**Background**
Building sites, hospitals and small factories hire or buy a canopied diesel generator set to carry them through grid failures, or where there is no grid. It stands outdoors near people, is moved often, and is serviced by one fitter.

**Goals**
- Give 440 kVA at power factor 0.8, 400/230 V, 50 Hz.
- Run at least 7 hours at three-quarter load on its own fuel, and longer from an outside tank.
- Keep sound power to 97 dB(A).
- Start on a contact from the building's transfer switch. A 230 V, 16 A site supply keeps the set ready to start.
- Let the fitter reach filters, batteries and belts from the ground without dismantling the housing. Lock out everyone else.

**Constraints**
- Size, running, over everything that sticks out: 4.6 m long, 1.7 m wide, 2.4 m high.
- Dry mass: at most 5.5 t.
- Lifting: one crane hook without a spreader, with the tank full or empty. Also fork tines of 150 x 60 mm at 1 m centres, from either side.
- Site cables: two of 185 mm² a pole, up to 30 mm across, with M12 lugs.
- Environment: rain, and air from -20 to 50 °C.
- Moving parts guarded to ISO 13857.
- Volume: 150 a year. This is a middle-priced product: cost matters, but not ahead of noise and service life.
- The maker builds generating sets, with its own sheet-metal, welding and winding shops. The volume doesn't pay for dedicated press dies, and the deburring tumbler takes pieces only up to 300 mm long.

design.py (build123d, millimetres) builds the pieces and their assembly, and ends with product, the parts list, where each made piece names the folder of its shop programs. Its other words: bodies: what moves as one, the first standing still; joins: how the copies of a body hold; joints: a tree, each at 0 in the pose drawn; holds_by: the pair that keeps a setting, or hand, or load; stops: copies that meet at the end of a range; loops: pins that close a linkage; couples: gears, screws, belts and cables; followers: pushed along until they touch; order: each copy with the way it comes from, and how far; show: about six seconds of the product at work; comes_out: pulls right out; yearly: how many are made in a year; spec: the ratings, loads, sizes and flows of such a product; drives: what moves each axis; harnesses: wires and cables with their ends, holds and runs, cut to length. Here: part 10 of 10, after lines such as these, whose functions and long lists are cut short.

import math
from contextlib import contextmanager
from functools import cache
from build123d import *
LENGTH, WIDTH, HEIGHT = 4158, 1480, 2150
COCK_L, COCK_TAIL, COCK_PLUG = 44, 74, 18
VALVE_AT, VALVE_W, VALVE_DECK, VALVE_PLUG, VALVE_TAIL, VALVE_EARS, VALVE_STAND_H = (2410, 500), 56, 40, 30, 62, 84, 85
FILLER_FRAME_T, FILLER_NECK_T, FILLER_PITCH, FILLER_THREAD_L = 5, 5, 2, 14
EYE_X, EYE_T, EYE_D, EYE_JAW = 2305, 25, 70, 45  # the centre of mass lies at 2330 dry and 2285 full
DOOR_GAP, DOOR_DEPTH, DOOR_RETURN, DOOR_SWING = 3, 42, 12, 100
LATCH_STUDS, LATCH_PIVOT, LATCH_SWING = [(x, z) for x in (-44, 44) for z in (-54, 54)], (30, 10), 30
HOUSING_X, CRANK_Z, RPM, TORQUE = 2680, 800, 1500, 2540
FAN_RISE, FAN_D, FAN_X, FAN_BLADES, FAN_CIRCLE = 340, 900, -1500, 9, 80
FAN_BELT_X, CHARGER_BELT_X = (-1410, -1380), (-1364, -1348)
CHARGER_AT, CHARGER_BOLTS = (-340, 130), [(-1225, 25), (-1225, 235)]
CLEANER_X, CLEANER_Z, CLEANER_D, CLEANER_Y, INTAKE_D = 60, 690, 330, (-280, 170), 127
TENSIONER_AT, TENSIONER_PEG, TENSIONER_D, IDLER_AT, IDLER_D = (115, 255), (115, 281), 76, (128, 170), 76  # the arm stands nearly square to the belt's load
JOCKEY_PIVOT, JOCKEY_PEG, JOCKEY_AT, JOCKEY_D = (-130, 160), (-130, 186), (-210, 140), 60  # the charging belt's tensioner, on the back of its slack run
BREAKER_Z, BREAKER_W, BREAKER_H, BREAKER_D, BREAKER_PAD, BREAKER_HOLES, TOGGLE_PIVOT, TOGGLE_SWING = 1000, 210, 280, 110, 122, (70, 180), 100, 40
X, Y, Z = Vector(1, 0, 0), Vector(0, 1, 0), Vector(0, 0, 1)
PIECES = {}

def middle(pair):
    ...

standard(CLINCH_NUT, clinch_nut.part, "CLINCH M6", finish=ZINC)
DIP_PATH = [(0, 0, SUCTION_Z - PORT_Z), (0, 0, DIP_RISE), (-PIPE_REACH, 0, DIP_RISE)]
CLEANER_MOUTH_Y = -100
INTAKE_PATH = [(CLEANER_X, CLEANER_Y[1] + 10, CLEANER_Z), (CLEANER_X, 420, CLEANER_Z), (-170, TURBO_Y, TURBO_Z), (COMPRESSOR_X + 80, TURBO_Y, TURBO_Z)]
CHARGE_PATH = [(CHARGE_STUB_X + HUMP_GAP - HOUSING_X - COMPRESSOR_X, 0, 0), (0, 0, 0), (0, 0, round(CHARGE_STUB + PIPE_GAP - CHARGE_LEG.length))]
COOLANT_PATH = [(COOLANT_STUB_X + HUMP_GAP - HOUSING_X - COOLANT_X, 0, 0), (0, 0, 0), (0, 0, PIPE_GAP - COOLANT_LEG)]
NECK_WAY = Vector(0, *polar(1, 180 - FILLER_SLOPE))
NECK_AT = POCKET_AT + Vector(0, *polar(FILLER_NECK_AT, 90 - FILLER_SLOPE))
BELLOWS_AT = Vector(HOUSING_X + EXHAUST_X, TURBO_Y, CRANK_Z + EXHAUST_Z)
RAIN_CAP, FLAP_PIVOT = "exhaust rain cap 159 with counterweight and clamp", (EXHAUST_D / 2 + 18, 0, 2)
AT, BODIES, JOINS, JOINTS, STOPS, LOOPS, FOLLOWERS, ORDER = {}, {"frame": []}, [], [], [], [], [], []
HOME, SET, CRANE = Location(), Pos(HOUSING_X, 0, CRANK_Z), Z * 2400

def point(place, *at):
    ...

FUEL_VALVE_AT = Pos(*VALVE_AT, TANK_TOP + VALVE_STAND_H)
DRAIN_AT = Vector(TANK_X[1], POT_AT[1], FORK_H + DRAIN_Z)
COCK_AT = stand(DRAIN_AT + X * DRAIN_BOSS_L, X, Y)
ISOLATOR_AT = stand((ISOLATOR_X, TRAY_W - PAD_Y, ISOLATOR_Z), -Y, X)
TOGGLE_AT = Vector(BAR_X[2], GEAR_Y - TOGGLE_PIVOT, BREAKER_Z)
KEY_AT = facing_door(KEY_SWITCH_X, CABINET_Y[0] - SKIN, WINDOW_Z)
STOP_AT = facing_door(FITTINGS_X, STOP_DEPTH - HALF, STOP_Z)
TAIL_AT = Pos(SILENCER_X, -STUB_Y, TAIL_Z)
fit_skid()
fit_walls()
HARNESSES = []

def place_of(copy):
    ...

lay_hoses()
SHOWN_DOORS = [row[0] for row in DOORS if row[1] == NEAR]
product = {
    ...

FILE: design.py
    "pieces": PIECES,
    "bodies": BODIES,
    "joins": JOINS,
    "joints": [
        {"name": "crank", "type": "hinge", "on": "frame", "moves": "crank", "at": SET.position, "axis": X},
        {"name": "fan", "type": "hinge", "on": "frame", "moves": "fan", "at": point(SET, middle(FAN_BELT_X), 0, FAN_RISE), "axis": X},
        {"name": "charging pulley", "type": "hinge", "on": "frame", "moves": "charging pulley", "at": point(SET, middle(CHARGER_BELT_X), *CHARGER_AT), "axis": X},
        {"name": "idler", "type": "hinge", "on": "frame", "moves": "idler", "at": point(SET, middle(FAN_BELT_X), *IDLER_AT), "axis": X},
        {"name": "jockey", "type": "hinge", "on": "frame", "moves": "jockey", "at": point(SET, middle(CHARGER_BELT_X), *JOCKEY_AT), "axis": X},
        {"name": "fuel valve", "type": "hinge", "on": "frame", "moves": "fuel valve", "at": point(FUEL_VALVE_AT, 0, 0, VALVE_DECK), "axis": Z, "range": [0, 90],
         "holds_by": ["Fuel valve body-1", "Fuel valve lever-1"]},
        {"name": "drain cock", "type": "hinge", "on": "frame", "moves": "drain cock", "at": point(COCK_AT, 0, 0, COCK_L / 2), "axis": Z, "range": [0, 90],
         "holds_by": ["Drain cock body-1", "Drain cock handle-1"]},
        {"name": "isolator", "type": "hinge", "on": "frame", "moves": "isolator", "at": ISOLATOR_AT.position, "axis": -Y, "range": [0, 90],
         "holds_by": ["Battery isolator-1", "Isolator knob-1"]},
        {"name": "key", "type": "hinge", "on": "frame", "moves": "key", "at": KEY_AT.position, "axis": Y, "range": [0, 90], "holds_by": ["Key switch-1", "Key switch key-1"]},
        {"name": "rain flap", "type": "hinge", "on": "frame", "moves": "rain flap", "at": point(TAIL_AT, FLAP_PIVOT), "axis": Y, "range": [0, 75], "holds_by": "load"},
        {"name": "stop button", "type": "slide", "on": "frame", "moves": "stop button", "at": STOP_AT.position, "axis": Y, "range": [0, 5],
         "holds_by": ["Stop button body-1", "Stop button head-1"]},
        {"name": "breaker toggle", "type": "hinge", "on": "frame", "moves": "breaker toggle", "at": TOGGLE_AT, "axis": -X, "range": [0, TOGGLE_SWING],
         "holds_by": ["Main breaker-1", "Main breaker toggle-1"]},
        {"name": "filler cap", "type": "screw", "on": "frame", "moves": "filler cap", "at": NECK_AT, "axis": NECK_WAY, "pitch": FILLER_PITCH, "range": [0, 2700], "comes_out": True},
        *JOINTS,
    ],
    "stops": STOPS,
    "loops": LOOPS,
    "followers": FOLLOWERS,
    "couples": [
        {"follows": "fan", "drive": "crank", "between": ["Engine fan hub-1", "Engine crankshaft-1"], "belt": "Fan belt-1"},
        {"follows": "idler", "drive": "crank", "between": ["Tensioner pulley-1", "Engine crankshaft-1"], "belt": "Fan belt-1"},
        {"follows": "charging pulley", "drive": "crank", "between": ["Charging pulley-1", "Engine crankshaft-1"], "belt": "Charging belt-1"},
        {"follows": "jockey", "drive": "crank", "between": ["Jockey pulley-1", "Engine crankshaft-1"], "belt": "Charging belt-1", "crossed": True},  # on the belt's back
    ],
    "drives": [{"joint": "crank", "by": ["Engine-1", "Engine crankshaft-1"], "rated": TORQUE, "peak": TORQUE, "speed": RPM * 6, "brake": False}],
    "order": ORDER,
    "harnesses": HARNESSES,
    "show": [
        {"move": {f"{name} latch": LATCH_SWING for name in SHOWN_DOORS}, "seconds": 0.4},
        {"move": {name: DOOR_SWING for name in SHOWN_DOORS}, "seconds": 1.5},
        {"move": {"crank": 360, "rain flap": 70}, "seconds": 1},
        {"move": {"crank": 900, "breaker toggle": TOGGLE_SWING}, "seconds": 0.8, "steady": True},
        {"move": {"crank": 2520}, "seconds": 2.4, "steady": True},
    ],
    "spec": {
        "size": [LENGTH, WIDTH, HEIGHT],
        "grams": 4560000,
        "volts": 400, "amps": 635, "hz": 50, "watts": 352000, "ka": 5, "bil_kv": 6, "watts_lost": 22000, "cooling": "IC01", "ip": "IP23", "rpm": RPM,
        "use": "outdoor", "celsius": [-20, 50], "hot": {"Coolant heater-1": 80},
        "mates": [["Adaptor-1", "SAE adaptor 1"], ["Engine-1", "SAE housing 1"], ["Drive disc-3", "SAE disc 14"], ["Engine crankshaft-1", "SAE flywheel 14"],
                  ["Outgoing bar-1", "bar end 40"], ["Neutral bar-1", "bar end 40"], ["Current transformer-1", "CT window 40"], ["DIN rail-1", "DIN rail"],
                  ["Battery-1", "battery post +"], ["Battery-2", "battery post -"], ["Stop button shroud-1", "22 mm hole"], ["Control fascia-1", "22 mm hole"],
                  ["Shore inlet-1", "CEE 16 3 plug"]],
        "loads": [{"on": "Lifting eye-1", "newtons": 54000, "way": Z, "at": (EYE_X, 0, HEIGHT - EYE_D / 2)},  # the set, fuelled
                  {"joint": "crank", "newton_metres": TORQUE}],
        "flows": [
            {"of": "exhaust gas", "bar": 0.1, "in": BELLOWS_AT + Z * 20, "out": point(TAIL_AT, 0, 0, -20), "bore": 80},
            {"of": "diesel", "bar": 0, "in": NECK_AT, "out": point(place_of("Dip pipe-1"), DIP_PATH[-1]) + X * 5, "bore": 8},
            {"of": "diesel", "bar": 0, "in": DRAIN_AT - X * 20, "out": point(COCK_AT, 0, 0, COCK_TAIL - 5), "open": {"drain cock": 90}, "shut": {"drain cock": 0}, "bore": 8},
            {"of": "air", "bar": 0, "in": point(SET, CLEANER_X, CLEANER_MOUTH_Y, CLEANER_Z + 220), "out": point(SET, INTAKE_PATH[-1]), "bore": 100},
            *({"of": medium, "bar": bar, "in": point(at, path[0]), "out": point(at, path[-1]), "bore": bore}
              for name, path, medium, bar, bore in (("Charge pipe", CHARGE_PATH, "air", 2.5, 80), ("Coolant pipe", COOLANT_PATH, "coolant", 1, 50)) for at in AT[name]),
        ],
    },
}
